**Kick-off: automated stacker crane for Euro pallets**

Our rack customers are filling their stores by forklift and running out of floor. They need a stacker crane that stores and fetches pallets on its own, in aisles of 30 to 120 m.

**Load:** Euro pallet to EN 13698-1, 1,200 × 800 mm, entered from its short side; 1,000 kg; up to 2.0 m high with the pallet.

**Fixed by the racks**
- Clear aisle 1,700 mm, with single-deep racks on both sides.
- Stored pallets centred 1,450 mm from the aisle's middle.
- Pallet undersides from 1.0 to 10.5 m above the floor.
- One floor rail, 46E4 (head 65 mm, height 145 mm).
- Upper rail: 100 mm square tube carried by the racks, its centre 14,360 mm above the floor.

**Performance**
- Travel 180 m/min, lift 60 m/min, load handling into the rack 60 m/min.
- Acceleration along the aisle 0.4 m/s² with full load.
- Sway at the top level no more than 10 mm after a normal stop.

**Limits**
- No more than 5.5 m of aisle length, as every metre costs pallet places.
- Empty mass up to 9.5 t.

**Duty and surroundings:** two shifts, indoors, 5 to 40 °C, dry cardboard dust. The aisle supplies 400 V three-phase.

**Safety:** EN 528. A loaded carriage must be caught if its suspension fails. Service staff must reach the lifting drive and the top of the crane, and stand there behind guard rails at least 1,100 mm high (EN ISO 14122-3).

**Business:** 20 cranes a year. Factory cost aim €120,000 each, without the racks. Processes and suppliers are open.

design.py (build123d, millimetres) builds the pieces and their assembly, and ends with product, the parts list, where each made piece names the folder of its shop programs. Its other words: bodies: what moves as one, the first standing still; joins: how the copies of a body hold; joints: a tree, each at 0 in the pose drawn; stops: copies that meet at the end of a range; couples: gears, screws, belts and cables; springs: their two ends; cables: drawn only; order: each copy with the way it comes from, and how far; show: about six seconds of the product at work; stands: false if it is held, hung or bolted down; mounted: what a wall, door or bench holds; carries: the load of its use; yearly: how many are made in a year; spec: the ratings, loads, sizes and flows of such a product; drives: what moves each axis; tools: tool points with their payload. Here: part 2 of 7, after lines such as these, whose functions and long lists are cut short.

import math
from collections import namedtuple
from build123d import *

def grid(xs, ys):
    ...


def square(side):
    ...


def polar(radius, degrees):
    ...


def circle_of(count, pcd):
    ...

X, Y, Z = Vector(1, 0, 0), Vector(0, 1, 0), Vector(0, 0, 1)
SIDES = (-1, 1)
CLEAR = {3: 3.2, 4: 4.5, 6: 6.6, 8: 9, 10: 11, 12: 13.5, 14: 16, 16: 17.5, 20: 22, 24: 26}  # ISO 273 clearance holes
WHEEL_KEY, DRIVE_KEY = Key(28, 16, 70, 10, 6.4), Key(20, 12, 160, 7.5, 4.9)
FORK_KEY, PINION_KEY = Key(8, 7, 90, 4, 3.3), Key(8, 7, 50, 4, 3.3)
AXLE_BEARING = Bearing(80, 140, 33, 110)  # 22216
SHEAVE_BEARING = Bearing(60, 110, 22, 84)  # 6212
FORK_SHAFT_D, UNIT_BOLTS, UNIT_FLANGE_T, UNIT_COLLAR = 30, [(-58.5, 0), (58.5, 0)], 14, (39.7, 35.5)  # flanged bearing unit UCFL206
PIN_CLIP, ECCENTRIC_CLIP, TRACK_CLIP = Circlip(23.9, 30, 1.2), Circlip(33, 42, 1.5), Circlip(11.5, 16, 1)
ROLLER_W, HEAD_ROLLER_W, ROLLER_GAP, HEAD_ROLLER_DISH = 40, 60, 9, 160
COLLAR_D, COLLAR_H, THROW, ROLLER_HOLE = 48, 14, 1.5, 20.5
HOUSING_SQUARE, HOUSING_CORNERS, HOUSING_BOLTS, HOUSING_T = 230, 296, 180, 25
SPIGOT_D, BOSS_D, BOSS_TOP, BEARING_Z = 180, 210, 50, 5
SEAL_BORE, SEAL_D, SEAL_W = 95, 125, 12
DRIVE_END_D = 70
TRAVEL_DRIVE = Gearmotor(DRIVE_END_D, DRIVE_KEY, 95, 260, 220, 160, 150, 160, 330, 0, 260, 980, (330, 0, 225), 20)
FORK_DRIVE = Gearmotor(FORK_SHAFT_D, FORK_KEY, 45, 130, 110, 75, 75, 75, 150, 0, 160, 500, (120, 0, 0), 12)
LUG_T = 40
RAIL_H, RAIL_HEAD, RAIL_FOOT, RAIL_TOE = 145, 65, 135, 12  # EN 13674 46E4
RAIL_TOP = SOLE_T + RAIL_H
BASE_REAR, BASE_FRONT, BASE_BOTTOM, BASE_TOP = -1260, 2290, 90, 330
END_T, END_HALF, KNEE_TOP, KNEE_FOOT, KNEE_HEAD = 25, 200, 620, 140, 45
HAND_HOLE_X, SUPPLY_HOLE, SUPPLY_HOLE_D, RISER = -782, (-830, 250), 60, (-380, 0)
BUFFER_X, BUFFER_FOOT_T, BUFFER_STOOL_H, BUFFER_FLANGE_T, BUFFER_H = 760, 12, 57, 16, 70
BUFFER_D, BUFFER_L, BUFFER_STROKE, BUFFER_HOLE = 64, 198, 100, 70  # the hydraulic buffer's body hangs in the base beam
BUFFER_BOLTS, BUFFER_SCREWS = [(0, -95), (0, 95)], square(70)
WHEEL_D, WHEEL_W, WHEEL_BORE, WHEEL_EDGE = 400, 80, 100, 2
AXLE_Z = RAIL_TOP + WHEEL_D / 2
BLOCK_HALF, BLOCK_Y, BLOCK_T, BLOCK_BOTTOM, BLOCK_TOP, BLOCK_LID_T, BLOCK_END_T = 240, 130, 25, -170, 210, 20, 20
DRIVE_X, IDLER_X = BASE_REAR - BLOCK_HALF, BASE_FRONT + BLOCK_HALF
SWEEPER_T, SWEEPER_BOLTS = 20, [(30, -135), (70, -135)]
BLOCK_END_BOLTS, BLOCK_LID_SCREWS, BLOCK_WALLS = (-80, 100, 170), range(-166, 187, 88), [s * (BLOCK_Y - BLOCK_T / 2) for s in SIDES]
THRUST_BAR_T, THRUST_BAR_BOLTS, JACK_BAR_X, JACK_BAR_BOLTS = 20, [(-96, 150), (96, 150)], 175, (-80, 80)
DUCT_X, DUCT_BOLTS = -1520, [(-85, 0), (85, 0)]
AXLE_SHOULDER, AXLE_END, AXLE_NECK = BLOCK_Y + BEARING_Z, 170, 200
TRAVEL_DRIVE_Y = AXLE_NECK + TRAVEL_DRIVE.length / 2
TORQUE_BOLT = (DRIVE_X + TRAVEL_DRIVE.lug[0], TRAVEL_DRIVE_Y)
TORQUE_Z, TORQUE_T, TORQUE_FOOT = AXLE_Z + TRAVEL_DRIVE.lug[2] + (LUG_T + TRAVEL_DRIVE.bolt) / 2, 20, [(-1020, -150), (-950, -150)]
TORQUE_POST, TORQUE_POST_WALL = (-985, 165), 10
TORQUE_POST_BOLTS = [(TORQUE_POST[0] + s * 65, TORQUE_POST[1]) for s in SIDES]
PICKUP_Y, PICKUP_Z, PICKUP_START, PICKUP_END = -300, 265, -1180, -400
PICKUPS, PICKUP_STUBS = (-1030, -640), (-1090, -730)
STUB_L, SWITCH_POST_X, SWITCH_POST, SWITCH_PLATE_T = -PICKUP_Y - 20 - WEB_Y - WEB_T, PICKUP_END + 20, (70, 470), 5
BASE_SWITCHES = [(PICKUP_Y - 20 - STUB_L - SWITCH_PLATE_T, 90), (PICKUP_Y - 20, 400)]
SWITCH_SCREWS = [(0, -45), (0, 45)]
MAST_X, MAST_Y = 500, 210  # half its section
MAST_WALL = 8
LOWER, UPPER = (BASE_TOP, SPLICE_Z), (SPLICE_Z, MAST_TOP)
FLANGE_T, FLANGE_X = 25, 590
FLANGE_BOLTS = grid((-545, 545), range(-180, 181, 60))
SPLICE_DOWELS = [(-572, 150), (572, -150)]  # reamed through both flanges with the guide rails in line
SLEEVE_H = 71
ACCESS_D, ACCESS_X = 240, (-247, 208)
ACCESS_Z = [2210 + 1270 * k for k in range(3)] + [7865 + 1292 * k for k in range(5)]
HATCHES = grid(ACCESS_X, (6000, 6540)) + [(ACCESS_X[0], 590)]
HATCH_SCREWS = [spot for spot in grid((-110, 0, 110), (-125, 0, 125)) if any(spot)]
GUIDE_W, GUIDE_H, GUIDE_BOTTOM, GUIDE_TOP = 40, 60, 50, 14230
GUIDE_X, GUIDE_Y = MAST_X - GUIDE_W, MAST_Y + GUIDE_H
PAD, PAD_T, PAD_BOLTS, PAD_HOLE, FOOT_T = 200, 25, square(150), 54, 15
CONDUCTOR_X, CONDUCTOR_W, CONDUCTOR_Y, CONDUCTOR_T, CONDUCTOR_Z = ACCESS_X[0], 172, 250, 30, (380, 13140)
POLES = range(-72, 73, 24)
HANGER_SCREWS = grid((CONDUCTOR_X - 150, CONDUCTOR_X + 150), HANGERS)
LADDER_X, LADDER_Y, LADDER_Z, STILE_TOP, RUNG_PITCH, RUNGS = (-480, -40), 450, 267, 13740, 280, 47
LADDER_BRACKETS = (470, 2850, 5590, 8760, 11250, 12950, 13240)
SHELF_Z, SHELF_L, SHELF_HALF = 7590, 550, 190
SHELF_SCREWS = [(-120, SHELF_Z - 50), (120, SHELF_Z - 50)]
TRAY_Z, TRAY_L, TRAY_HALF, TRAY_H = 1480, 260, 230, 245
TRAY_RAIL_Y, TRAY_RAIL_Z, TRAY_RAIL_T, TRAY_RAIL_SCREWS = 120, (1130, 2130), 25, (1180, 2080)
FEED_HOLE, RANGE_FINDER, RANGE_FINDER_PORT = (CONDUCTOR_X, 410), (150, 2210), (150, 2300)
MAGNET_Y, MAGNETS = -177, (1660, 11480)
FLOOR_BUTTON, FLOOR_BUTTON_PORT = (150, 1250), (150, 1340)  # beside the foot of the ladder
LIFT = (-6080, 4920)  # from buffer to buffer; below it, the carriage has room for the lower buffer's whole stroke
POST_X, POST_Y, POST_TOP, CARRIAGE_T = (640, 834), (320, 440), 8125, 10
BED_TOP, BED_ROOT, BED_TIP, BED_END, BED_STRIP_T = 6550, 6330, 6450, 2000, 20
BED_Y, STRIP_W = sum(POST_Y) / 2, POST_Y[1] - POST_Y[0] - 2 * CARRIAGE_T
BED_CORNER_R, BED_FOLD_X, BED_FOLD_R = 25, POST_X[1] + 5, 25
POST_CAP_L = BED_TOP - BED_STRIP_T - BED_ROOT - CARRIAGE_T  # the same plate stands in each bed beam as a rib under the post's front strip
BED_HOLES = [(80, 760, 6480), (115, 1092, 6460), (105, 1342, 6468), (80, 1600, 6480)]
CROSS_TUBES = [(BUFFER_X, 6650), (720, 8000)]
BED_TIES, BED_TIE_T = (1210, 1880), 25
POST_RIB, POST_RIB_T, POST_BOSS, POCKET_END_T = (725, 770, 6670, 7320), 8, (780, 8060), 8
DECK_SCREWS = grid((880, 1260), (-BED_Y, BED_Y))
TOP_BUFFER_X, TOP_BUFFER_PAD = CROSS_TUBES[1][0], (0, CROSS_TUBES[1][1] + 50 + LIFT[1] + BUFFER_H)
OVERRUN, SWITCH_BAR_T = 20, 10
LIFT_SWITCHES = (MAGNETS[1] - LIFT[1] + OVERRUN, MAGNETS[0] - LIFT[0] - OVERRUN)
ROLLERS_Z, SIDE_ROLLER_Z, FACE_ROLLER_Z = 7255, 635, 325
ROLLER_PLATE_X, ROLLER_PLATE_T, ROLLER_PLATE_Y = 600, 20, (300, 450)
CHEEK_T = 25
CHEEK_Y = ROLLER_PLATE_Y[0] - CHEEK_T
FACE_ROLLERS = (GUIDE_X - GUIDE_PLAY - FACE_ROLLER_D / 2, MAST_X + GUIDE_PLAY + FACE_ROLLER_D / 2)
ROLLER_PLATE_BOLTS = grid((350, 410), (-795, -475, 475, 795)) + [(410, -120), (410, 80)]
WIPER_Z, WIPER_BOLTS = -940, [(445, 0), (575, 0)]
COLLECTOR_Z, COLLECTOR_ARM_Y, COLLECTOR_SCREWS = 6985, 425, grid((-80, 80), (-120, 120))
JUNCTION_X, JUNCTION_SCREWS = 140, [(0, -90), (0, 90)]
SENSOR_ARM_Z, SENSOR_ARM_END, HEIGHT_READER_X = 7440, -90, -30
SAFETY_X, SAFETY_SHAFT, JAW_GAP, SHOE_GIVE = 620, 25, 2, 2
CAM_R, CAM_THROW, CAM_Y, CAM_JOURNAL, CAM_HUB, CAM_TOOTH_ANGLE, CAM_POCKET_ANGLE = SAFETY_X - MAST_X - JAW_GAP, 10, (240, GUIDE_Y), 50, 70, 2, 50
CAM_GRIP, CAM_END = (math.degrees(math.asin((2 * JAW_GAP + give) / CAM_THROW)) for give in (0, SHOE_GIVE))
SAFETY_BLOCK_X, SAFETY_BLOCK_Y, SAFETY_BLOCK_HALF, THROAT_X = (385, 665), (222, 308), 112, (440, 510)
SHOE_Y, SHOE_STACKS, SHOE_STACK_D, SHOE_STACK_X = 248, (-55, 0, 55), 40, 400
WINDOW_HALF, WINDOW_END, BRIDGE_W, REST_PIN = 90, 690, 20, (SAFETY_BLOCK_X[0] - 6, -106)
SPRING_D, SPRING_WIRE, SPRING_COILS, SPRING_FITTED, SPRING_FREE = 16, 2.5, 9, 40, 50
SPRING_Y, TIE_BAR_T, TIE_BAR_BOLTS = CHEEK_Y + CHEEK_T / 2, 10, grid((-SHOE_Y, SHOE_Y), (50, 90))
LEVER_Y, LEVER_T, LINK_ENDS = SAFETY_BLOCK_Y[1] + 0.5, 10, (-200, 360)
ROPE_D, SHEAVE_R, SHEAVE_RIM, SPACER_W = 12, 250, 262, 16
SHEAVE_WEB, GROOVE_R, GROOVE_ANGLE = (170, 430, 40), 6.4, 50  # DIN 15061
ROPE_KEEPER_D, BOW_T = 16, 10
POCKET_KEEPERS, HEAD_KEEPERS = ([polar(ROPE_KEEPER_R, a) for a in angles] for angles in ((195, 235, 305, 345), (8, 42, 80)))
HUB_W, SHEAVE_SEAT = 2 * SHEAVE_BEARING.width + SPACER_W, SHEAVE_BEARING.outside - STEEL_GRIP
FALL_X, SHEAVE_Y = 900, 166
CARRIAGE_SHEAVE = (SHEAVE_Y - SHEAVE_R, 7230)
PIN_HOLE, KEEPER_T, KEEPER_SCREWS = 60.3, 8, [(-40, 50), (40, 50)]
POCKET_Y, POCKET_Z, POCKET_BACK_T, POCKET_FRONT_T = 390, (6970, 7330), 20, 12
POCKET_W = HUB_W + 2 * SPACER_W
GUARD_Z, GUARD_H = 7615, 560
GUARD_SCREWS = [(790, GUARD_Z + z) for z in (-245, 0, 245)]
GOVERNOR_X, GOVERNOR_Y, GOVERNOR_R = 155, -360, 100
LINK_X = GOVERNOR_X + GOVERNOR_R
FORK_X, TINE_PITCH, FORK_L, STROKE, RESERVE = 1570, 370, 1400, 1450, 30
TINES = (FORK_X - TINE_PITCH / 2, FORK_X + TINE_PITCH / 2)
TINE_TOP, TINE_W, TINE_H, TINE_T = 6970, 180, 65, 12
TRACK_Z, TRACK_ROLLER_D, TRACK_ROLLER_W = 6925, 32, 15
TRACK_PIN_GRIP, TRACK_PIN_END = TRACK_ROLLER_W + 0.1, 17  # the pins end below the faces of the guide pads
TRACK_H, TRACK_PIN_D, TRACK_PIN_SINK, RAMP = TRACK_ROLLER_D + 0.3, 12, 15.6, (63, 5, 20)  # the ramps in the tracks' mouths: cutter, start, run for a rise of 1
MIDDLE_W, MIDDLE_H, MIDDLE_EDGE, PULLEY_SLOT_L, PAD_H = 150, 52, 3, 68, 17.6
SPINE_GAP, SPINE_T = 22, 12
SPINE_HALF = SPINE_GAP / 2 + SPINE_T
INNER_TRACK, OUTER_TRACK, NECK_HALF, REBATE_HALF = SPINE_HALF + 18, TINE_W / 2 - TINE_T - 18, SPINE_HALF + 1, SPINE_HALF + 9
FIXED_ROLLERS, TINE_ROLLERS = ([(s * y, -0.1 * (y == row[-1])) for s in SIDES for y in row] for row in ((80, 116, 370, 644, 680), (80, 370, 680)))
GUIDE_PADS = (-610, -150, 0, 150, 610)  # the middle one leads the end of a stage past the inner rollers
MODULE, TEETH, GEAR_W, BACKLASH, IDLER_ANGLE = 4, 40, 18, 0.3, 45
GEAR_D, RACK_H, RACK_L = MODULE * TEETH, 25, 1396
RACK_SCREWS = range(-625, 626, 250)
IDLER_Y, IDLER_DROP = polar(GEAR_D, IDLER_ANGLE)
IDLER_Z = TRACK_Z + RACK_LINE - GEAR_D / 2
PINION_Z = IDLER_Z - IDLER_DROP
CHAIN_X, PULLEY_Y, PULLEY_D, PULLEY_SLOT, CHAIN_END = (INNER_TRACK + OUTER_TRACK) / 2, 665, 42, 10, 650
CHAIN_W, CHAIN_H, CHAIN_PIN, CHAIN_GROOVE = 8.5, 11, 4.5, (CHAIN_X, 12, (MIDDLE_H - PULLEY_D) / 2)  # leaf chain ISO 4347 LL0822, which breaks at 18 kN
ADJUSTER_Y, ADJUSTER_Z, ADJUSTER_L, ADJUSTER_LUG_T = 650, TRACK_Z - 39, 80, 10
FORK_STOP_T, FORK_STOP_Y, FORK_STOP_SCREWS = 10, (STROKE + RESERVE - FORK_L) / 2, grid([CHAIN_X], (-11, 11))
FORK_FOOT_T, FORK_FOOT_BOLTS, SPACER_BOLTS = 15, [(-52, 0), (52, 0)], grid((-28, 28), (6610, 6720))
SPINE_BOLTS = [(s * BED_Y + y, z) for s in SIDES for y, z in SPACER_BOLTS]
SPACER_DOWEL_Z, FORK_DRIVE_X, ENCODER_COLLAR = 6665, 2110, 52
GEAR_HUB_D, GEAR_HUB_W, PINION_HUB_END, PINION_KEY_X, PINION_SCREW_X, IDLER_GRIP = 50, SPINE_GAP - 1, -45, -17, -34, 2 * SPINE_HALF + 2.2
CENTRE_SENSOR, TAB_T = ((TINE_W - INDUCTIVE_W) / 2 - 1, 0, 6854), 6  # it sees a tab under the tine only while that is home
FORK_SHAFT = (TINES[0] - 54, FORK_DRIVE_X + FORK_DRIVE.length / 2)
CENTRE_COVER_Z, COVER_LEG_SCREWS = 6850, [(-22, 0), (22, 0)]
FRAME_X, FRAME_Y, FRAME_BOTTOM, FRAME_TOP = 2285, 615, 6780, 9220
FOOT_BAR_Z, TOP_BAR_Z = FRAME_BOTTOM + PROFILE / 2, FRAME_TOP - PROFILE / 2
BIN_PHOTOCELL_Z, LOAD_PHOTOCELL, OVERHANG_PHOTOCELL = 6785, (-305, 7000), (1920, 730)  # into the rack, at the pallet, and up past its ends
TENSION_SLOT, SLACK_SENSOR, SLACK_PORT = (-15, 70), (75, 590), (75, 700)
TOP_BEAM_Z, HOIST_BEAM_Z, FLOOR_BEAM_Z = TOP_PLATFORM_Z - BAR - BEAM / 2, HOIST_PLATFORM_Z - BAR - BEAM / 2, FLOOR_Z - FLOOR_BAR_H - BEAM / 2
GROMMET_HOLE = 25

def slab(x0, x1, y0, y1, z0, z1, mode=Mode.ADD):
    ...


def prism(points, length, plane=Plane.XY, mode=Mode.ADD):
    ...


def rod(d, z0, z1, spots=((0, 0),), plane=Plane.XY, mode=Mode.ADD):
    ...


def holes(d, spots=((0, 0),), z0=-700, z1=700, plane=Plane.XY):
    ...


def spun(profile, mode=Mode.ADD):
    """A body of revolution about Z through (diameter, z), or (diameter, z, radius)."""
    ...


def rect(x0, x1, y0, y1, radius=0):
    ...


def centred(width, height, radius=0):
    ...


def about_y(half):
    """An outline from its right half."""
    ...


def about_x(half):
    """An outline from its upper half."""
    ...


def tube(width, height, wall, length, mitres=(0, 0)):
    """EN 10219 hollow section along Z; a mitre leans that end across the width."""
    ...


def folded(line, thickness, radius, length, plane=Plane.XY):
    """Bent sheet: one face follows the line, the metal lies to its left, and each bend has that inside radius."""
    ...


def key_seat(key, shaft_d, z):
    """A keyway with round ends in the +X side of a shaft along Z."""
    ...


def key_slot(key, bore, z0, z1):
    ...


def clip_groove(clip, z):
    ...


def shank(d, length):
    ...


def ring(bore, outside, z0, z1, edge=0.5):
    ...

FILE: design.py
def make_lift_buffer():
    with BuildPart() as p:  # it stops the loaded carriage from the governor's tripping speed with about 45 kN
        prism(centred(90, 90, 6), BUFFER_FLANGE_T)
        rod(BUFFER_D, BUFFER_FLANGE_T - BUFFER_L, 0)
        holes(40.2, z0=-25 - BUFFER_STROKE, z1=-10)
        holes(20.1, z0=-10)
        holes(CLEAR[10], BUFFER_SCREWS)
    return p.part


def make_buffer_plunger():
    top = CROSS_TUBES[0][1] - 50 + LIFT[0] - BASE_TOP - BUFFER_STOOL_H
    neck = BUFFER_FLANGE_T + BUFFER_STROKE
    with BuildPart() as p:
        spun([(0, -25), (40, -25), (40, -10), (20, -10), (20, neck), (60, neck), (60, top, 5), (0, top)])
    return p.part


def make_top_buffer():
    with BuildPart() as p:  # once the drive is cut, gravity stops the rising carriage in 51
        spun([(0, 0), (60, 0), (60, 10), (50, BUFFER_H, 8), (0, BUFFER_H)])
        shank(12, 20)
    return p.part


def make_torque_bracket():
    with BuildPart() as p:  # the foot is long enough to lie on the wide die
        folded([(-225, BASE_TOP), (-80, BASE_TOP), (60, TORQUE_Z), (380, TORQUE_Z)], TORQUE_T, 35, 400, Plane.YZ.offset(-1260))
        prism([(-1050, -225), (-920, -225), (-920, 170), (-1020, 380, 30), (-1210, 380, 30), (-1210, 120, 30), (-1050, 120, 10)], 700, mode=Mode.INTERSECT)
        holes(CLEAR[16], TORQUE_FOOT)
        holes(CLEAR[20], [TORQUE_BOLT])
        holes(55, [TORQUE_POST])
        holes(30, [(0, 195), (0, 265)], -20, 20, Plane((TORQUE_POST[0] - 15, -80, BASE_TOP), X, (0, BASE_TOP - TORQUE_Z, 140)))
    return p.part


def make_torque_post():
    with BuildPart() as p:
        tube(80, 80, TORQUE_POST_WALL, TORQUE_Z - BASE_TOP - FOOT_T)
    return p.part


def make_torque_post_foot():
    x, y = TORQUE_POST
    with BuildPart() as p:
        prism(rect(x - 90, x + 90, y - 50, y + 50, 25), FOOT_T)
        holes(CLEAR[16], TORQUE_POST_BOLTS)
    return p.part


def make_pickup_bar():
    with BuildPart() as p:
        prism(centred(40, 40), PICKUP_END - PICKUP_START)
        holes(6, [(0, x + dx - PICKUP_START) for x in PICKUPS for dx in (-70, 70)], -30, -6, Plane.YZ)
    return p.part


def make_pickup_stub():
    with BuildPart() as p:
        tube(40, 40, 4, STUB_L)
    return p.part


def make_switch_post():
    with BuildPart() as p:
        tube(40, 40, 4, SWITCH_POST[1] - SWITCH_POST[0])
        holes(4, [(0, BASE_SWITCHES[1][1] + dz - SWITCH_POST[0]) for _, dz in SWITCH_SCREWS], 0, 30, Plane.XZ)
    return p.part


def make_switch_plate():
    with BuildPart() as p:
        prism(centred(50, 110, 5), SWITCH_PLATE_T)
        holes(4, SWITCH_SCREWS)
    return p.part


def make_aisle_collector():
    with BuildPart() as p:
        slab(-85, 85, -20, 20, 0, 6)
        slab(-30, 30, -60, 100, 0, 50)
        for y in (-45, -15, 15, 45):
            prism([(-20, 45), (15, 45), (75, 120), (50, 120)], 14, Plane.XZ.offset(-y - 7))
            prism([(-70, 120), (130, 120), (115, 150), (-55, 150)], 20, Plane.XZ.offset(-y - 10))
        holes(CLEAR[6], [(-70, 0), (70, 0)], 0, 6)
    return p.part


def make_limit_switch():
    with BuildPart() as p:
        prism(centred(40, 106, 5), 4)
        prism(centred(44, 72, 5), 50)
        rod(16, 50, 75)
        rod(24, -5, 5, [(0, 80)], Plane.XZ)
        holes(CLEAR[4], SWITCH_SCREWS)
    return p.part


# ---- Wheel blocks

def make_block_side():
    with BuildPart() as p:
        slab(END_T - BLOCK_HALF, BLOCK_HALF - BLOCK_END_T, BLOCK_BOTTOM, BLOCK_TOP, 0, BLOCK_T)
        holes(SPIGOT_D)
        holes(16, square(HOUSING_BOLTS) + THRUST_BAR_BOLTS)
        holes(12, grid([JACK_BAR_X], JACK_BAR_BOLTS))
        holes(12, grid(BLOCK_END_BOLTS, [BLOCK_T / 2]), BLOCK_HALF - BLOCK_END_T - 30, plane=Plane.YZ)
        holes(10, grid(BLOCK_LID_SCREWS, [BLOCK_T / 2]), z1=25 - BLOCK_TOP, plane=Plane.XZ)
    return p.part


def make_thrust_bar():
    with BuildPart() as p:  # the bearing housing bears up against it
        prism(rect(-145, 145, HOUSING_SQUARE / 2, HOUSING_SQUARE / 2 + 70, 5), THRUST_BAR_T)
        holes(CLEAR[16], THRUST_BAR_BOLTS)
    return p.part


def make_jack_bar():
    with BuildPart() as p:
        prism(centred(30, HOUSING_T), 200, Plane.XY.offset(-100))
        holes(CLEAR[12], grid([0], JACK_BAR_BOLTS), plane=Plane.XZ)
        holes(12, plane=Plane.YZ)
    return p.part


def make_block_lid():
    with BuildPart() as p:
        slab(END_T - BLOCK_HALF, BLOCK_HALF, -BLOCK_Y, BLOCK_Y, 0, BLOCK_LID_T)
        holes(16, [(DRIVE_X - DUCT_X + x, y) for x, y in DUCT_BOLTS])
        holes(CLEAR[10], grid(BLOCK_LID_SCREWS, BLOCK_WALLS))
    return p.part


def make_block_end():
    with BuildPart() as p:
        slab(-BLOCK_Y, BLOCK_Y, BLOCK_BOTTOM, BLOCK_TOP, 0, BLOCK_END_T)
        prism(rect(-60, 60, 120, 150, 12), BLOCK_END_T, mode=Mode.SUBTRACT)  # to look at the tread
        holes(12, about_y(SWEEPER_BOLTS))
        holes(CLEAR[12], grid(BLOCK_WALLS, BLOCK_END_BOLTS))
    return p.part


def make_roller_pad():
    with BuildPart() as p:
        prism(centred(200, 110, 10), BLOCK_T)
        holes(20)
    return p.part


def make_rail_sweeper():
    top, gap = RAIL_TOP - AXLE_Z + 5, RAIL_HEAD / 2 + 5
    with BuildPart() as p:  # its claw reaches under the rail head, 3 clear of it, against derailment
        prism([(1, -110), (1, top), (gap, top, 6), (gap, top - 45.4), (18, top - 51.5), (18, top - 100), (95, top - 100, 20), (95, -110, 10)], SWEEPER_T)
        holes(CLEAR[12], SWEEPER_BOLTS)
    return p.part


def make_wheel():
    with BuildPart() as p:
        ring(WHEEL_BORE, WHEEL_D, -WHEEL_W / 2, WHEEL_W / 2, WHEEL_EDGE)
        key_slot(WHEEL_KEY, WHEEL_BORE, -WHEEL_W, WHEEL_W)
        holes(CLEAR[20], circle_of(6, 250))  # to lift and to pull it
    return p.part


def drive_end(neck, size):
    """The end of a shaft's profile, from its last bearing seat through a gearbox."""
    seat, d, end = AXLE_BEARING.bore + 0.02, DRIVE_END_D - 0.04, neck + size.length - 2
    return [(seat, neck - 1), (seat - 2, neck), (d, neck), (d, end - 1), (d - 2, end), (0, end)]


def make_axle(driven):
    seat, hub, half = AXLE_BEARING.bore + 0.02, WHEEL_BORE + 0.1, WHEEL_W / 2
    end = drive_end(AXLE_NECK, TRAVEL_DRIVE) if driven else [(seat, AXLE_END - 1), (seat - 2, AXLE_END), (0, AXLE_END)]
    with BuildPart() as p:
        spun([(0, -AXLE_END), (seat - 2, -AXLE_END), (seat, 1 - AXLE_END), (seat, -AXLE_SHOULDER), (SEAL_BORE - 3, -AXLE_SHOULDER), (SEAL_BORE, 4 - AXLE_SHOULDER), (SEAL_BORE, -half - 5), (hub, -half),
              (hub, half), (115, half), (115, half + 15), (SEAL_BORE, half + 15), (SEAL_BORE, AXLE_SHOULDER - 4), (SEAL_BORE - 3, AXLE_SHOULDER), (seat, AXLE_SHOULDER), *end])
        key_seat(WHEEL_KEY, WHEEL_BORE, 0)
        if driven:
            key_seat(DRIVE_KEY, DRIVE_END_D, TRAVEL_DRIVE_Y)
            holes(20, z0=end[-1][1] - 50)
    return p.part


# ---- Mast

def within(spots, section):
    return [spot for spot in spots if section[0] < spot[1] < section[1]]


def make_mast_side(section, near):
    with BuildPart() as p:
        slab(-MAST_X, MAST_X, section[0] + FLANGE_T, section[1] - FLANGE_T, 0, MAST_WALL)
        if near:
            holes(ACCESS_D, within(grid(ACCESS_X, ACCESS_Z), section))
            holes(190, within(HATCHES, section))
            holes(6, within(HANGER_SCREWS + [(x + dx, z + dz) for x, z in HATCHES for dx, dz in HATCH_SCREWS], section))
            if section == LOWER:
                holes(GROMMET_HOLE, [FEED_HOLE, SLACK_PORT])
                holes(4, [(SLACK_SENSOR[0], SLACK_SENSOR[1] + dz) for _, dz in SWITCH_SCREWS])
        elif section == LOWER:
            holes(GROMMET_HOLE, [FLOOR_BUTTON_PORT])
            holes(4, [(FLOOR_BUTTON[0], FLOOR_BUTTON[1] + dz) for _, dz in SWITCH_SCREWS])
    return p.part


def make_mast_end(section, back):
    with BuildPart() as p:
        slab(MAST_WALL - MAST_Y, MAST_Y - MAST_WALL, section[0] + FLANGE_T, section[1] - FLANGE_T, 0, MAST_WALL)
        if back:
            holes(8, within(SHELF_SCREWS + grid((-TRAY_RAIL_Y, TRAY_RAIL_Y), TRAY_RAIL_SCREWS), section))
            if section == LOWER:
                holes(SUPPLY_HOLE_D, [(0, FLOOR_BEAM_Z)])
                holes(GROMMET_HOLE, [RANGE_FINDER_PORT])
                holes(4, [(RANGE_FINDER[0], RANGE_FINDER[1] + dz) for _, dz in SWITCH_SCREWS])
        else:
            holes(4, within([(MAGNET_Y, z + dz) for z in MAGNETS for _, dz in SWITCH_SCREWS], section))
    return p.part


def make_mast_diaphragm():
    with BuildPart() as p:
        prism(centred(2 * (MAST_X - MAST_WALL), 2 * (MAST_Y - MAST_WALL), 25), 6)
        prism(centred(840, 260, 60), 6, mode=Mode.SUBTRACT)
    return p.part


def make_mast_flange():
    ear = MAST_Y + 6
    with BuildPart() as p:
        prism(about_x([(-FLANGE_X, ear, 8), (-300, ear), (-300, MAST_Y), (270, MAST_Y), (270, ear), (GUIDE_X - 10, ear), (GUIDE_X - 10, MAST_Y), (FLANGE_X, MAST_Y, 8)]), FLANGE_T)
        prism(centred(880, 320, 60), FLANGE_T, mode=Mode.SUBTRACT)
        holes(CLEAR[24], FLANGE_BOLTS)
        holes(16, SPLICE_DOWELS)
    return p.part


def make_guide_rail(length):
    with BuildPart() as p:  # bright-drawn flat EN 10278 h11; the two lengths of a mast section are butt-welded and dressed flush
        prism(centred(GUIDE_W, GUIDE_H), length)
    return p.part


def make_guide_foot():
    with BuildPart() as p:
        prism(centred(150, 130, 10), 15)
    return p.part


def make_bolt_sleeve():
    with BuildPart() as p:
        ring(25, 44, 0, SLEEVE_H)
    return p.part


def make_hatch_cover():
    with BuildPart() as p:
        prism(centred(246, 280, 8), 3)
        holes(CLEAR[6], HATCH_SCREWS)
    return p.part


def make_mast_pad():
    with BuildPart() as p:
        prism(centred(PAD, PAD, 8), PAD_T)
        holes(SUPPLY_HOLE_D + 10)
        holes(16, PAD_BOLTS)
    return p.part


def make_lifting_pad():
    with BuildPart() as p:
        prism(centred(110, 120, 5), 25)
        holes(24)
    return p.part


def make_mast_cleat():
    with BuildPart() as p:
        prism(centred(195, 25, 3), 12)
    return p.part


def make_ladder_bracket():
    with BuildPart() as p:
        prism(about_x([(MAST_Y, 45), (LADDER_Y + 50, 25, 10)]), 10)
        holes(CLEAR[10], [(LADDER_Y, 0)])
    return p.part


def make_ladder():
    x0, x1 = LADDER_X
    top = LADDER_Z + RUNGS * RUNG_PITCH
    with BuildPart() as p:
        for x in (x0, x1 - 25):
            slab(x, x + 25, LADDER_Y - 30, LADDER_Y + 30, LADDER_Z, STILE_TOP)
        with Locations(*[((x0 + x1) / 2, LADDER_Y, LADDER_Z + (k + 0.5) * RUNG_PITCH) for k in range(RUNGS)]):
            Box(x1 - x0 - 50, 25, 25)
        slab((x0 + x1) / 2 - 25, (x0 + x1) / 2 + 25, LADDER_Y + 12.5, LADDER_Y + 40, LADDER_Z, top)  # fall-arrest rail
        holes(10, [(LADDER_Y, z) for z in LADDER_BRACKETS], plane=Plane.YZ)
    return p.part


def make_rest_step():
    with BuildPart() as p:
        prism(rect(LADDER_X[0], LADDER_X[0] + 180, LADDER_Y + 30, LADDER_Y + 200), 30)
        slab(LADDER_X[0] + 5, LADDER_X[0] + 175, LADDER_Y + 35, LADDER_Y + 195, 0, 25, Mode.SUBTRACT)
    return p.part


def make_conductor_rail():
    with BuildPart() as p:
        slab(-CONDUCTOR_W / 2, CONDUCTOR_W / 2, -CONDUCTOR_T, 0, *CONDUCTOR_Z)
        for x in POLES:
            slab(x - 4, x + 4, -CONDUCTOR_T, -12, *CONDUCTOR_Z, Mode.SUBTRACT)
    return p.part


def make_conductor_end_box():
    with BuildPart() as p:
        prism(rect(-CONDUCTOR_W / 2 - 2, CONDUCTOR_W / 2 + 2, -CONDUCTOR_T - 4, 10, 4), 90)
    return p.part


def make_conductor_hanger():
    rise = CONDUCTOR_Y - MAST_Y - 4
    with BuildPart() as p:
        folded([(-172, 0), (-126, 0), (-100, rise), (100, rise), (126, 0), (172, 0)], 4, 4, 30, Plane.XZ.offset(-15))
        holes(CLEAR[6], [(-150, 0), (150, 0)])
    return p.part


def make_shelf():
    with BuildPart() as p:
        folded([(SHELF_HALF, -300), (SHELF_HALF, 0), (-SHELF_HALF, 0), (-SHELF_HALF, -300)], 3, 3, SHELF_L - 18, Plane.YZ.offset(9 - SHELF_L))
        prism([(-SHELF_L, -55), (-SHELF_L, -310), (0, -310), (0, -300)], 500, Plane.XZ.offset(-250), Mode.SUBTRACT)
        folded([(0, -80), (0, 0), (-SHELF_L, 0), (-SHELF_L, -58)], 3, 3, 2 * SHELF_HALF - 18, Plane.XZ.offset(9 - SHELF_HALF))
        holes(70, [(-160, -135)], plane=Plane.XZ)
        holes(CLEAR[8], [(y, z - SHELF_Z) for y, z in SHELF_SCREWS], -10, 10, Plane.YZ)
    return p.part


def make_tray():
    with BuildPart() as p:
        folded([(-TRAY_L, 0), (0, 0), (0, TRAY_H + 40)], 2, 2, 2 * TRAY_HALF, Plane.XZ.offset(-TRAY_HALF))
        fillet(p.edges().filter_by(Axis.Z).group_by(Axis.X)[0], 2)
        holes(CLEAR[8], [(s * TRAY_RAIL_Y, TRAY_H + 22) for s in SIDES], plane=Plane.YZ)
    return p.part


def make_tray_wall():
    with BuildPart() as p:
        folded([(0, -TRAY_HALF), (-TRAY_L, -TRAY_HALF), (-TRAY_L, TRAY_HALF), (0, TRAY_HALF)], 2, 2, TRAY_H)
    return p.part


def make_tray_rail():
    with BuildPart() as p:
        prism(centred(TRAY_RAIL_T, 30), TRAY_RAIL_Z[1] - TRAY_RAIL_Z[0])
        holes(CLEAR[8], [(0, z - TRAY_RAIL_Z[0]) for z in TRAY_RAIL_SCREWS], plane=Plane.YZ)
        holes(8, [(0, TRAY_Z + TRAY_H + 22 - TRAY_RAIL_Z[0])], plane=Plane.YZ)
    return p.part


# ---- Carriage

def make_carriage_side(d, tapped):
    with BuildPart() as p:
        prism([(POST_X[0], BED_ROOT), (BED_FOLD_X, BED_ROOT), (BED_END, BED_TIP), (BED_END, BED_TOP), (POST_X[1], BED_TOP, BED_CORNER_R), (POST_X[1], POST_TOP), (POST_X[0], POST_TOP)], CARRIAGE_T)
        for size, x, z in BED_HOLES + [(24, 700, 7210)]:
            holes(size, [(x, z)])
        holes(d, tapped)
    return p.part


def make_strip(length):
    with BuildPart() as p:
        slab(0, length, -STRIP_W / 2, STRIP_W / 2, 0, CARRIAGE_T)
    return p.part


def make_bed_bottom_strip():
    with BuildPart() as p:  # it runs on under the post to the post's flange
        folded([(POST_X[0], BED_ROOT), (BED_FOLD_X, BED_ROOT), (BED_END, BED_TIP)], CARRIAGE_T, BED_FOLD_R, STRIP_W, Plane.XZ.offset(-STRIP_W / 2))
    return p.part


def make_post_cap():
    with BuildPart() as p:
        prism(centred(POST_CAP_L, STRIP_W), CARRIAGE_T)
        holes(50)
    return p.part


def make_bed_top_strip():
    with BuildPart() as p:
        slab(POST_X[0], BED_END, -STRIP_W / 2, STRIP_W / 2, 0, BED_STRIP_T)
        holes(16, [(x + dx, y) for x in TINES for dx, y in FORK_FOOT_BOLTS])
        holes(8, [(FORK_X + dx, y) for dx, y in COVER_LEG_SCREWS])
        holes(6, [(x, 0) for x, y in DECK_SCREWS if y > 0])
    return p.part


def make_buffer_lug():
    with BuildPart() as p:
        prism(about_x([(MAST_X + PAD_T + FOOT_T, 90), (TOP_BUFFER_X + 40, 40, 20)]), 25)
        holes(12, [(TOP_BUFFER_X, 0)])
    return p.part


def make_switch_bar():
    with BuildPart() as p:
        slab(-30, 30, LIFT_SWITCHES[0] - 60, CROSS_TUBES[1][1] - 50, 0, SWITCH_BAR_T)
        holes(4, [(0, z + dz) for z in LIFT_SWITCHES for _, dz in SWITCH_SCREWS])
    return p.part


def make_post_flange():
    with BuildPart() as p:
        prism(rect(POST_Y[0], ROLLER_PLATE_Y[1], -1055, 855, 8), ROLLER_PLATE_T)
        holes(16, ROLLER_PLATE_BOLTS)
    return p.part


def make_cross_tube():
    with BuildPart() as p:
        tube(100, 100, 6, 2 * POST_Y[0])
    return p.part


def make_bed_tie():
    with BuildPart() as p:
        prism(centred(120, 2 * POST_Y[0]), BED_TIE_T)
    return p.part


def make_post_rib():
    with BuildPart() as p:
        prism(rect(*POST_RIB, 3), POST_RIB_T)
    return p.part


def make_post_boss():
    with BuildPart() as p:
        prism(centred(60, 70, 8), 20)
        holes(16)  # for a lifting eye
    return p.part


def make_pocket_plate(thickness, keeper):
    y, z = CARRIAGE_SHEAVE
    with BuildPart() as p:
        slab(-POCKET_Y, POCKET_Y, *POCKET_Z, 0, thickness)
        holes(PIN_HOLE, [(y, z)])
        if keeper:
            holes(10, [(y + dy, z + dz) for dy, dz in KEEPER_SCREWS])
        else:
            holes(6, [(LOAD_PHOTOCELL[0] + dy, LOAD_PHOTOCELL[1]) for _, dy in SWITCH_SCREWS])
    return p.part


def make_pocket_end():
    with BuildPart() as p:
        slab(-POCKET_W / 2, POCKET_W / 2, *POCKET_Z, 0, POCKET_END_T)
    return p.part


def make_sheave_guard():
    y, front = POST_Y[1] + 2, FALL_X + POCKET_W / 2
    with BuildPart() as p:
        folded([(765, -y), (front, -y), (front, 130 - y)], 2, 2, GUARD_H, Plane.XY.offset(-GUARD_H / 2))
        holes(CLEAR[6], [(x, z - GUARD_Z) for x, z in GUARD_SCREWS], plane=Plane.XZ)
    return p.part


def make_carriage_deck():
    with BuildPart() as p:
        prism(rect(POST_X[1] + BED_CORNER_R, 1295, -410, 410, 8), 4)
        holes(CLEAR[6], DECK_SCREWS)
        holes(24, grid(range(897, 1248, 50), range(-325, 326, 50)))
    return p.part


def make_sheave():
    seat, hub, (inner, outer, web) = SHEAVE_SEAT, HUB_W / 2, SHEAVE_WEB
    apex = SHEAVE_R - ROPE_D / 2 + GROOVE_R - GROOVE_R / math.sin(math.radians(GROOVE_ANGLE / 2))
    rise, spread = polar(40, GROOVE_ANGLE / 2)
    with BuildPart() as p:  # the polyamide and the steel hub that it is cast on as one
        spun(about_x([(seat - 12, SPACER_W / 2), (seat, SPACER_W / 2), (seat, hub - 1), (seat + 2, hub), (inner, hub), (inner, web / 2), (outer, web / 2), (outer, hub), (2 * SHEAVE_RIM, hub)]))
        spun([(2 * apex, 0, GROOVE_R), (2 * (apex + rise), spread), (2 * (apex + rise), -spread)], Mode.SUBTRACT)
    return p.part

def make_rope_keeper():
    with BuildPart() as p:  # it passes the sheave's rim at a third of the rope's diameter
        rod(ROPE_KEEPER_D, 0, POCKET_W)
    return p.part


def make_keeper_bow():
    with BuildPart() as p:
        with BuildSketch():
            SlotArc(Edge.make_three_point_arc(*HEAD_KEEPERS), 26)
        extrude(amount=BOW_T)
    return p.part


def make_sheave_spacer():
    with BuildPart() as p:  # those in the carriage are faced to suit its welded pocket
        ring(SHEAVE_BEARING.bore + 0.3, 74, 0, SPACER_W)
    return p.part


def make_sheave_pin(grip):
    d = SHEAVE_BEARING.bore - 0.02
    with BuildPart() as p:
        spun([(0, -20), (d - 4, -20), (d, -18), (d, grip), (74, grip), (74, grip + 9), (72, grip + 10), (0, grip + 10)])
        spun(rect(50, 70, -KEEPER_T - 0.2, 0), Mode.SUBTRACT)
    return p.part


def make_keeper_plate():
    with BuildPart() as p:  # DIN 15058
        prism(rect(-60, 60, 25.2, 70, 4), KEEPER_T)
        holes(CLEAR[10], KEEPER_SCREWS)
    return p.part


# ---- Roller plates and safety gear

def make_roller_plate():
    (y0, y1), gap = ROLLER_PLATE_Y, SAFETY_BLOCK_HALF + 3
    with BuildPart() as p:
        prism([(y0, -1050), (y1, -1050, 10), (y1, 840, 10), (y0, 840), (y0, gap), (y0 + 40, gap, 10), (y0 + 40, -gap, 10), (y0, -gap)], ROLLER_PLATE_T)
        holes(CLEAR[16], ROLLER_PLATE_BOLTS)
    return p.part


def make_roller_cheek():
    with BuildPart() as p:
        prism(about_x([(350, 55, 25), (ROLLER_PLATE_X + ROLLER_PLATE_T, 85)]), CHEEK_T)
        holes(ROLLER_HOLE, [(x, 0) for x in FACE_ROLLERS])
    return p.part


def make_roller_block():
    length = ROLLER_PLATE_X - MAST_X - ROLLER_GAP
    with BuildPart() as p:
        prism(centred(100, 100), length)
        holes(20, z0=length - 35)
    return p.part


def make_guide_shoe():
    with BuildPart() as p:
        prism(about_x([(425, 65, 10), (ROLLER_PLATE_X + ROLLER_PLATE_T, 65)]), CHEEK_T)
        holes(CLEAR[10], WIPER_BOLTS)
    return p.part


def make_rail_wiper():
    with BuildPart() as p:  # holder and felt as one
        slab(430, 590, -15, 15, CHEEK_Y - 35, CHEEK_Y)
        slab(GUIDE_X - 1, MAST_X + 1, -15, 15, 0, GUIDE_Y + 1, Mode.SUBTRACT)
        holes(10, WIPER_BOLTS, CHEEK_Y - 20)
    return p.part


def make_safety_cheek():
    with BuildPart() as p:  # the block slides in its window, whose edge takes the braking force
        prism(about_x([(WINDOW_END, WINDOW_HALF, 10), (360, WINDOW_HALF, 3), (360, 150, 15), (MAST_X, 185, 15), (WINDOW_END + BRIDGE_W, 185, 15)]), CHEEK_T)
        holes(12, [REST_PIN])
        holes(10, [(0, CHEEK_T / 2)], WINDOW_END, WINDOW_END + BRIDGE_W, Plane.YZ)
    return p.part


def make_safety_block():
    half, lip = SAFETY_BLOCK_HALF, CHEEK_Y - 0.3
    pocket = [(SAFETY_X + x, y) for x, y in [(0, 0)] + [polar(200, 180 + s * CAM_POCKET_ANGLE) for s in SIDES]]
    with BuildPart() as p:
        slab(*SAFETY_BLOCK_X, -half, half, *SAFETY_BLOCK_Y)
        slab(*THROAT_X, -half, half, 0, lip, Mode.SUBTRACT)
        for edge in (-half, WINDOW_HALF - 0.3):
            slab(*SAFETY_BLOCK_X, edge, edge + half - WINDOW_HALF + 0.3, lip, lip + CHEEK_T + 0.6, Mode.SUBTRACT)
        prism(pocket, CAM_Y[1] - CAM_Y[0] + 0.4, Plane.XY.offset(CAM_Y[0] - 0.2), Mode.SUBTRACT)
        holes(CAM_HUB + 2, [(SAFETY_X, 0)], CAM_Y[0] - 0.2, CAM_Y[1] + 0.2)
        holes(CAM_JOURNAL + 0.1, [(SAFETY_X, 0)])
        holes(SHOE_STACK_D + 0.2, grid(SHOE_STACKS, [SHOE_Y]), SHOE_STACK_X, THROAT_X[0], Plane.YZ)
        holes(SPRING_D + 0.5, [(0, SPRING_Y)], WINDOW_END - SPRING_FITTED, plane=Plane.YZ)
        holes(10, [(s * z, SHOE_Y) for _, z in TIE_BAR_BOLTS[:2] for s in SIDES], SAFETY_BLOCK_X[1] - 25, plane=Plane.YZ)
    return p.part


def make_safety_shoe():
    face, back = GUIDE_X - JAW_GAP, THROAT_X[0] + 2 * SHOE_GIVE
    with BuildPart() as p:
        prism(about_x([(back, 85), (face - 6, 85), (face, 60)]), 44, Plane.XY.offset(SHOE_Y - 22))
        rod(SHOE_STACK_D, SHOE_STACK_X, back, grid(SHOE_STACKS, [SHOE_Y]), Plane.YZ)  # stacks of disc springs, preloaded, 60 kN in all at the cam's stop
    return p.part


def make_safety_cam():
    half, flanks = (CAM_Y[1] - CAM_Y[0]) / 2, (180 - CAM_POCKET_ANGLE + CAM_END, 180 + CAM_POCKET_ANGLE)
    teeth = [polar(CAM_R - 2 * (k % 2), 180 + CAM_GRIP + k * CAM_TOOTH_ANGLE / 2) for k in range(-50, 31)]
    with BuildPart() as p:
        prism([(CAM_R, 0)] + [(x, y - CAM_THROW) for x, y in teeth], 2 * half, Plane.XY.offset(-half))
        prism([(0, 0)] + [polar(2 * CAM_R, flank) for flank in flanks], 2 * half, Plane.XY.offset(-half), Mode.INTERSECT)
        rod(CAM_HUB, -half, half)
        rod(CAM_JOURNAL, -half - 17, half + 17)
        prism(centred(SAFETY_SHAFT + 0.1, SAFETY_SHAFT + 0.1), 100, Plane.XY.offset(-50), Mode.SUBTRACT)
    return p.part


def make_safety_tie_bar():
    with BuildPart() as p:
        prism(rect(-GUIDE_Y, GUIDE_Y, 32, 108, 5), TIE_BAR_T)
        holes(CLEAR[10], TIE_BAR_BOLTS)
    return p.part


def make_safety_spring():
    with BuildPart() as p:
        rod(SPRING_D, 0, SPRING_FITTED)
        holes(SPRING_D - 2 * SPRING_WIRE)
    return p.part


def make_safety_shaft():
    end = LEVER_Y + LEVER_T
    with BuildPart() as p:
        prism(centred(SAFETY_SHAFT, SAFETY_SHAFT), 2 * end, Plane.XY.offset(-end))
        holes(6, [(0, -SAFETY_BLOCK_Y[1] - 3.2)], plane=Plane.XZ)
    return p.part


def make_safety_lever():
    eye = LINK_X - SAFETY_X
    with BuildPart() as p:
        prism(about_x([(eye - 20, 18, 10), (28, 28, 10)]), LEVER_T)
        prism(centred(SAFETY_SHAFT + 0.3, SAFETY_SHAFT + 0.3), LEVER_T, mode=Mode.SUBTRACT)
        holes(CLEAR[12], [(eye, 0)])
    return p.part


def make_pin(d, length):
    with BuildPart() as p:
        rod(d, 0, length)
        chamfer(p.edges().filter_by(GeomType.CIRCLE), d / 10)
    return p.part


def make_governor_rope_link():
    low, high = LINK_ENDS
    with BuildPart() as p:
        prism(about_y([(6, low), (20, low + 70), (20, 30), (10, 60), (10, high - 240), (20, high - 210), (20, high - 70), (6, high)]), 24, Plane.XZ.offset(-12))
        rod(20, 0, 27, [(0, SENSOR_ARM_Z - ROLLERS_Z)], Plane.XZ)  # this pin leaves the gear sensor as the cams grip
        holes(16.1, plane=Plane.XZ)
    return p.part


def make_rope_link_pin():
    reach = -GOVERNOR_Y - LEVER_Y - LEVER_T
    with BuildPart() as p:
        spun([(0, -17), (24, -17), (24, -12.1), (16, -12.1), (16, 12.1), (28, 12.1), (28, reach), (0, reach)])
        holes(12, z0=reach - 25)
    return p.part


def make_collector_arm():
    with BuildPart() as p:
        tube(50, 50, 3, ROLLER_PLATE_X - CONDUCTOR_X - 110)
    return p.part


def make_collector_plate():
    with BuildPart() as p:
        prism(about_x([(-110, 150, 25), (110, 150, 25), (110, 100), (170, 100, 10)]), 8)
        holes(CLEAR[8], COLLECTOR_SCREWS)
        holes(4, [(JUNCTION_X, z) for _, z in JUNCTION_SCREWS])
    return p.part


def make_junction_box():
    with BuildPart() as p:
        prism(centred(24, 196, 5), 4)
        prism(centred(48, 158, 4), 40)
        prism(centred(50, 160, 5), 10, Plane.XY.offset(30))
        holes(CLEAR[4], JUNCTION_SCREWS)
    return p.part


def make_mast_collector():
    reach = COLLECTOR_ARM_Y + 25 - CONDUCTOR_Y - 12.2
    with BuildPart() as p:
        prism(centred(200, 290, 10), 12)
        slab(-85, 85, -90, 90, 12, 70)
        for x in POLES:
            prism(about_y([(25, 70), (12, reach - 50), (50, reach - 35), (40, reach)]), 6, Plane.YZ.offset(x - 3))
        holes(8, COLLECTOR_SCREWS)
    return p.part


def make_sensor_arm():
    with BuildPart() as p:
        folded([(40, 55), (0, 55), (0, -55), (40, -55)], 4, 4, ROLLER_PLATE_X - SENSOR_ARM_END, Plane.YZ.offset(SENSOR_ARM_END))
        holes(4, [(x + dx, 0) for x in (HEIGHT_READER_X, LINK_X) for _, dx in SWITCH_SCREWS], plane=Plane.XZ)
        holes(14, [(x, 0) for x in range(340, 561, 55)], plane=Plane.XZ)
    return p.part


def make_sensor(width, height, depth, screw=4, face=None):
    with BuildPart() as p:
        prism(centred(30, 106, 5), 4)
        prism(centred(width, height, 5), depth)
        rod(face or width / 2, depth, depth + 3)
        holes(CLEAR[screw], SWITCH_SCREWS)
    return p.part


# ---- Telescopic fork

def track_pin_holes(spots, plane):
    """Reamed and countersunk holes through a wall whose outer face lies in the plane; the countersinks' depth is gauged from the rollers' side."""
    holes(TRACK_PIN_D, spots, -SPINE_T, 0, plane)
    with Locations(plane), Locations(*spots):
        Cone(TRACK_PIN_D / 2, TRACK_PIN_SINK / 2, (TRACK_PIN_SINK - TRACK_PIN_D) / 2, align=(Align.CENTER, Align.CENTER, Align.MAX), mode=Mode.SUBTRACT)


def make_fork_side_plate():
    with BuildPart() as p:
        prism(about_y([(480, BED_TOP + FORK_FOOT_T), (FORK_L / 2, 6760), (FORK_L / 2, TRACK_Z + 15, 5)]), SPINE_T)
        track_pin_holes([(y, -TRACK_Z - z) for y, z in FIXED_ROLLERS], -Plane.XY)
        holes(CLEAR[12], SPINE_BOLTS)
        holes(10, [(y, TRACK_Z) for y in GUIDE_PADS])
        holes(12, [(s * BED_Y, SPACER_DOWEL_Z) for s in SIDES])
        holes(CLEAR[10], [(s * FRAME_Y, FOOT_BAR_Z) for s in SIDES])
        holes(25, [(s * IDLER_Y, IDLER_Z) for s in SIDES])
        holes(GEAR_HUB_D + 4, [(0, PINION_Z)])
        holes(14, [(y, PINION_Z) for y, _ in UNIT_BOLTS])
    return p.part


def make_fork_bearing_housing():
    with BuildPart() as p:  # it is bolted tight last, where the shaft has put it
        prism(about_y([(10, -44, 20), (74, -15, 12), (74, 15, 12), (10, 44, 20)]), UNIT_FLANGE_T)
        rod(78, 0, 31)
        holes(UNIT_COLLAR[0] + 0.1)
        holes(50.1, z0=11.95, z1=24.05)
        holes(CLEAR[14], UNIT_BOLTS)
    return p.part


def make_fork_bearing_insert():
    with BuildPart() as p:
        ring(FORK_SHAFT_D + 0.03, UNIT_COLLAR[0], 2, 40)
        ring(UNIT_COLLAR[0] - 2, 50, 12, 24)  # the balls
        holes(6, [(0, UNIT_COLLAR[1])], z1=0, plane=Plane.YZ)
    return p.part


def make_shaft_encoder():
    with BuildPart() as p:
        prism(centred(30, 106, 5), 4)  # its stator coupling
        rod(76, 0, 45)
        holes(40.1)
        holes(60.1, z0=14.95, z1=20.05)
        holes(CLEAR[4], SWITCH_SCREWS)
    return p.part


def make_shaft_encoder_rotor():
    with BuildPart() as p:
        ring(FORK_SHAFT_D + 0.03, 40, 2, ENCODER_COLLAR + 6)
        ring(38, 60, 15, 20)
        holes(6, [(0, ENCODER_COLLAR)], z1=0, plane=Plane.YZ)
    return p.part


def make_centre_bracket():
    x, y, _ = CENTRE_SENSOR
    with BuildPart() as p:
        prism(about_x([(SPINE_HALF, 60), (x + 18, 60, 5)]), TAB_T)
        holes(4, [(x, y + dy) for _, dy in SWITCH_SCREWS])
    return p.part


def make_tine_tab():
    with BuildPart() as p:  # two are a tine's end stops, and the centre sensor sees the third
        prism(centred(TINE_T, TAB_T), 40)
    return p.part


def make_fork_foot():
    with BuildPart() as p:
        prism(centred(160, 120, 8), FORK_FOOT_T)
        holes(CLEAR[16], FORK_FOOT_BOLTS)
    return p.part


def make_fork_spacer():
    with BuildPart() as p:
        prism(centred(SPINE_GAP, 100), 290)
        holes(CLEAR[12], [(y, z - BED_TOP - FORK_FOOT_T) for y, z in SPACER_BOLTS], plane=Plane.YZ)
        holes(12, [(0, SPACER_DOWEL_Z - BED_TOP - FORK_FOOT_T)], plane=Plane.YZ)
    return p.part


def make_fork_sleeve():
    with BuildPart() as p:
        ring(CLEAR[10], 30, 0, SPINE_GAP)
    return p.part


def make_fork_torque_rod():
    length = FORK_DRIVE_X - (LUG_T + FORK_DRIVE.bolt) / 2 - TINES[1] - SPINE_HALF
    with BuildPart() as p:
        rod(50, 0, length)
        holes(12, z0=length - 40)
    return p.part


def make_steady_plate():
    rod_z = -FORK_DRIVE.lug[0]
    with BuildPart() as p:  # it carries the shaft's encoder, and its bearing next to the gearmotor
        prism(about_y([(45, rod_z - 45, 25), (80, -30, 25), (80, 54, 25)]), SPINE_T)
        holes(FORK_SHAFT_D + 6)
        holes(50.2, [(0, rod_z)])
        holes(14, UNIT_BOLTS)
        holes(4, SWITCH_SCREWS)
    return p.part


def make_middle_stage():
    w, h, track = MIDDLE_W / 2, MIDDLE_H / 2, TRACK_H / 2
    (_, groove, depth), (disc, start, run) = CHAIN_GROOVE, RAMP
    with BuildPart() as p:  # along X
        prism(about_y([(INNER_TRACK, track), (INNER_TRACK, -track), (NECK_HALF, -track), (NECK_HALF, depth - h), (REBATE_HALF, depth - h), (REBATE_HALF, -h), (w, -h), (w, -track),
                       (OUTER_TRACK, -track), (OUTER_TRACK, track), (w, track), (w, h - MIDDLE_EDGE), (w - MIDDLE_EDGE, h)]), FORK_L, Plane.YZ.offset(-FORK_L / 2))
        with Locations(*[(0, s * CHAIN_X, k * h) for s, k in grid(SIDES, SIDES)]):
            Box(FORK_L, groove, 2 * depth, mode=Mode.SUBTRACT)
        for s, k in grid(SIDES, SIDES):
            with BuildSketch(Plane.XY.offset(k * track)):
                with Locations(*[(s * (FORK_L / 2 - start + run), j * y) for j in SIDES for y in (INNER_TRACK - 0.5 - disc / 2, OUTER_TRACK + 0.5 + disc / 2)]):
                    SlotCenterToCenter(2 * run, disc)
            extrude(amount=2 * run, dir=(s * run, 0, k), mode=Mode.SUBTRACT)
        holes(CLEAR[6], [(x, 0) for x in RACK_SCREWS])
        with BuildSketch():
            with Locations(*[(s * FORK_L / 2, s * CHAIN_X) for s in SIDES]):
                SlotOverall(2 * PULLEY_SLOT_L, PULLEY_SLOT)
        extrude(amount=h, both=True, mode=Mode.SUBTRACT)
        holes(10, [(PULLEY_Y, 0)], -w, 0, Plane.XZ)
        holes(10, [(-PULLEY_Y, 0)], 0, w, Plane.XZ)
        holes(8, [(-y, z) for y, z in FORK_STOP_SCREWS], FORK_L / 2 - 18, FORK_L, Plane.YZ)
        holes(8, FORK_STOP_SCREWS, -FORK_L, 18 - FORK_L / 2, Plane.YZ)
    return p.part


def make_fork_stop():
    x0, x1, chain, track = INNER_TRACK + 0.5, OUTER_TRACK - 0.5, CHAIN_X - CHAIN_GROOVE[1] / 2, TRACK_ROLLER_D / 2 + 1
    low, high, waist = -MIDDLE_H / 2, TINE_TOP - TINE_T - TRACK_Z - 1, PULLEY_D / 2 - 0.5
    with BuildPart() as p:  # its lower finger stops the middle stage, its upper one the tine
        prism([(x0, 13), (x0 - 4, track), (NECK_HALF + 1, track), (NECK_HALF + 1, high), (chain, high), (chain, waist), (x1, waist),
               (x1, -waist), (chain, -waist), (chain, low), (NECK_HALF + 1, low), (NECK_HALF + 1, -track), (x0 - 4, -track), (x0, -13)], FORK_STOP_T)
        holes(CLEAR[8], FORK_STOP_SCREWS)
    return p.part


def make_fork_stop_block():
    top = TRACK_Z - PULLEY_D / 2 - 1
    with BuildPart() as p:  # it stands in the middle stage's rebate
        slab(-FORK_STOP_Y - 40, -FORK_STOP_Y, top - 20, top, 0, REBATE_HALF - SPINE_HALF - 1)
    return p.part


def make_tine():
    top, w = TINE_TOP - TRACK_Z, TINE_W / 2
    with BuildPart() as p:  # along X; its S355 is the cold-forming grade S355MC
        folded([(w, top - TINE_H), (w, top), (-w, top), (-w, top - TINE_H)], TINE_T, 15, FORK_L, Plane.YZ.offset(-FORK_L / 2))
        for s in SIDES:
            track_pin_holes(TINE_ROLLERS, Plane((0, s * w, 0), X * -s, Y * s))
        holes(10, [(x, 0) for x in GUIDE_PADS], plane=Plane.XZ)
    return p.part


def make_track_roller():
    with BuildPart() as p:  # both rings as one
        ring(TRACK_PIN_D, 23, 0, TRACK_ROLLER_W, 0.3)
        ring(20, TRACK_ROLLER_D, 0.5, TRACK_ROLLER_W - 0.5)
    return p.part


def make_track_pin():
    seat, journal, head, end = TRACK_PIN_D + 0.04, TRACK_PIN_D - 0.01, TRACK_PIN_SINK - 0.6, TRACK_PIN_END
    with BuildPart() as p:
        spun([(0, -SPINE_T), (head, -SPINE_T), (head, 0.3 - SPINE_T), (seat, (TRACK_PIN_SINK - seat) / 2 - SPINE_T), (seat, -1), (journal, 0), (journal, end - 0.2), (journal - 0.4, end), (0, end)])
        clip_groove(TRACK_CLIP, TRACK_PIN_GRIP)
    return p.part


def make_guide_pad():
    with BuildPart() as p:  # its stem is knurled; its head is faced to suit the welded stage, for 0.4 of play
        spun([(0, -11), (9, -11), (10.08, -10), (10.08, 0), (24, 0), (24, PAD_H - 2), (18, PAD_H), (0, PAD_H)])
    return p.part


def involute_gear(first_tooth):
    """A sketch of the fork's gears, with a tooth at that angle."""
    pressure, pitch = math.radians(20), GEAR_D / 2
    base, root, tip = pitch * math.cos(pressure), pitch - 1.25 * MODULE, pitch + MODULE
    involute = lambda radius: math.sqrt((radius / base) ** 2 - 1) - math.acos(base / radius)
    half = lambda radius: math.degrees((math.pi * MODULE / 2 - BACKLASH) / GEAR_D + involute(pitch) - involute(radius))
    middle = (root + tip) / 2
    flank = [(root, half(base)), (middle, half(middle)), (tip, half(tip))]
    with BuildSketch() as sketch:
        with BuildLine():
            for k in range(TEETH):
                angle = first_tooth + 360 * k / TEETH
                rising, falling = ([polar(radius, angle + s * spread) for radius, spread in flank] for s in SIDES)
                ThreePointArc(*rising)
                Line(rising[2], falling[2])
                ThreePointArc(*falling)
                Line(falling[0], polar(root, angle + 360 / TEETH - half(base)))
        make_face()
    return sketch.sketch


def make_gear(bore, keyed):
    hub = GEAR_HUB_W / 2
    with BuildPart() as p:
        extrude(involute_gear(0), GEAR_W / 2, both=True)
        holes(bore + 4)
        ring(bore, GEAR_HUB_D, PINION_HUB_END if keyed else -hub, hub)
        if keyed:
            key_slot(PINION_KEY, bore, PINION_HUB_END, hub)
            holes(6, [(0, PINION_SCREW_X)], z0=0, plane=Plane.YZ)
    return p.part


def make_idler_pin():
    seat, journal = 25.04, 24.96
    with BuildPart() as p:  # pressed into the plate under its head; the groove clears the thickest stack of plates
        spun([(0, -5), (33, -5), (34, -4.5), (34, 0), (seat, 0), (seat, SPINE_T - 2), (journal, SPINE_T - 1), (journal, IDLER_GRIP + 4), (23, IDLER_GRIP + 5), (0, IDLER_GRIP + 5)])
        clip_groove(PIN_CLIP, IDLER_GRIP)
    return p.part


def make_rack():
    step, lean = math.pi * MODULE, math.tan(math.radians(20))
    half = step / 4 + BACKLASH / 2
    with BuildPart() as p:  # along X, teeth up, pitch line at z = 0
        slab(-RACK_L / 2, RACK_L / 2, -GEAR_W / 2, GEAR_W / 2, MODULE - RACK_H, MODULE)
        with BuildSketch(Plane.XZ):
            with GridLocations(step, 0, round(RACK_L / step), 1):
                Polygon(*about_y([(half - 1.25 * MODULE * lean, -1.25 * MODULE), (half + MODULE * lean, MODULE)]), align=None)
        extrude(amount=GEAR_W, both=True, mode=Mode.SUBTRACT)
        holes(6, [(x, 0) for x in RACK_SCREWS], z1=MODULE - RACK_H + 11)
    return p.part


def make_fork_shaft():
    with BuildPart() as p:
        rod(FORK_SHAFT_D, *FORK_SHAFT)
        chamfer(p.edges().filter_by(GeomType.CIRCLE), 1)
        key_seat(FORK_KEY, FORK_SHAFT_D, FORK_DRIVE_X)
        for x in TINES:
            key_seat(PINION_KEY._replace(length=PINION_KEY.length + PINION_KEY.width), FORK_SHAFT_D, x + PINION_KEY_X)
    return p.part


def make_chain_pulley():
    with BuildPart() as p:
        ring(12, PULLEY_D, 0.2 - PULLEY_SLOT / 2, PULLEY_SLOT / 2 - 0.2)
    return p.part


def make_adjuster_lug():
    with BuildPart() as p:
        prism([(SPINE_HALF, -35), (CHAIN_X + 14, -12, 5), (CHAIN_X + 14, 11, 5), (SPINE_HALF, 11)], ADJUSTER_LUG_T)
        holes(CLEAR[10], [(CHAIN_X, 0)])
    return p.part


def make_chain_adjuster():
    end = ADJUSTER_L / 2
    with BuildPart() as p:
        rod(10, 15 - end, end)
        slab(-5, 5, -CHAIN_H / 2, CHAIN_H / 2, -end, 15 - end)
        holes(CHAIN_PIN, [(0, 6 - end)], plane=Plane.YZ)
    return p.part


def make_chain_anchor():
    with BuildPart() as p:
        slab(CHAIN_X - 5, CHAIN_X + 5, CHAIN_END, FORK_L / 2, -CHAIN_H, 0)
        holes(CHAIN_PIN, [(CHAIN_END + 6, -CHAIN_H / 2)], plane=Plane.YZ)
    return p.part


def make_centre_cover():
    with BuildPart() as p:
        folded([(65, -40), (65, 2), (-65, 2), (-65, -40)], 2, 2, 1120, Plane.XZ.offset(-560))
        holes(CLEAR[6], [(x, s * BED_Y) for x, _ in COVER_LEG_SCREWS for s in SIDES])
    return p.part


def make_cover_leg():
    top = CENTRE_COVER_Z - BED_TOP
    with BuildPart() as p:
        folded([(20, top), (-35, top), (-35, 0), (20, 0)], 4, 4, 80, Plane.YZ.offset(-40))
        holes(CLEAR[8], COVER_LEG_SCREWS, z1=10)
        holes(6, COVER_LEG_SCREWS, z0=10)
        holes(6, [(0, BIN_PHOTOCELL_Z - BED_TOP + dz) for _, dz in SWITCH_SCREWS], plane=Plane.XZ)
    return p.part
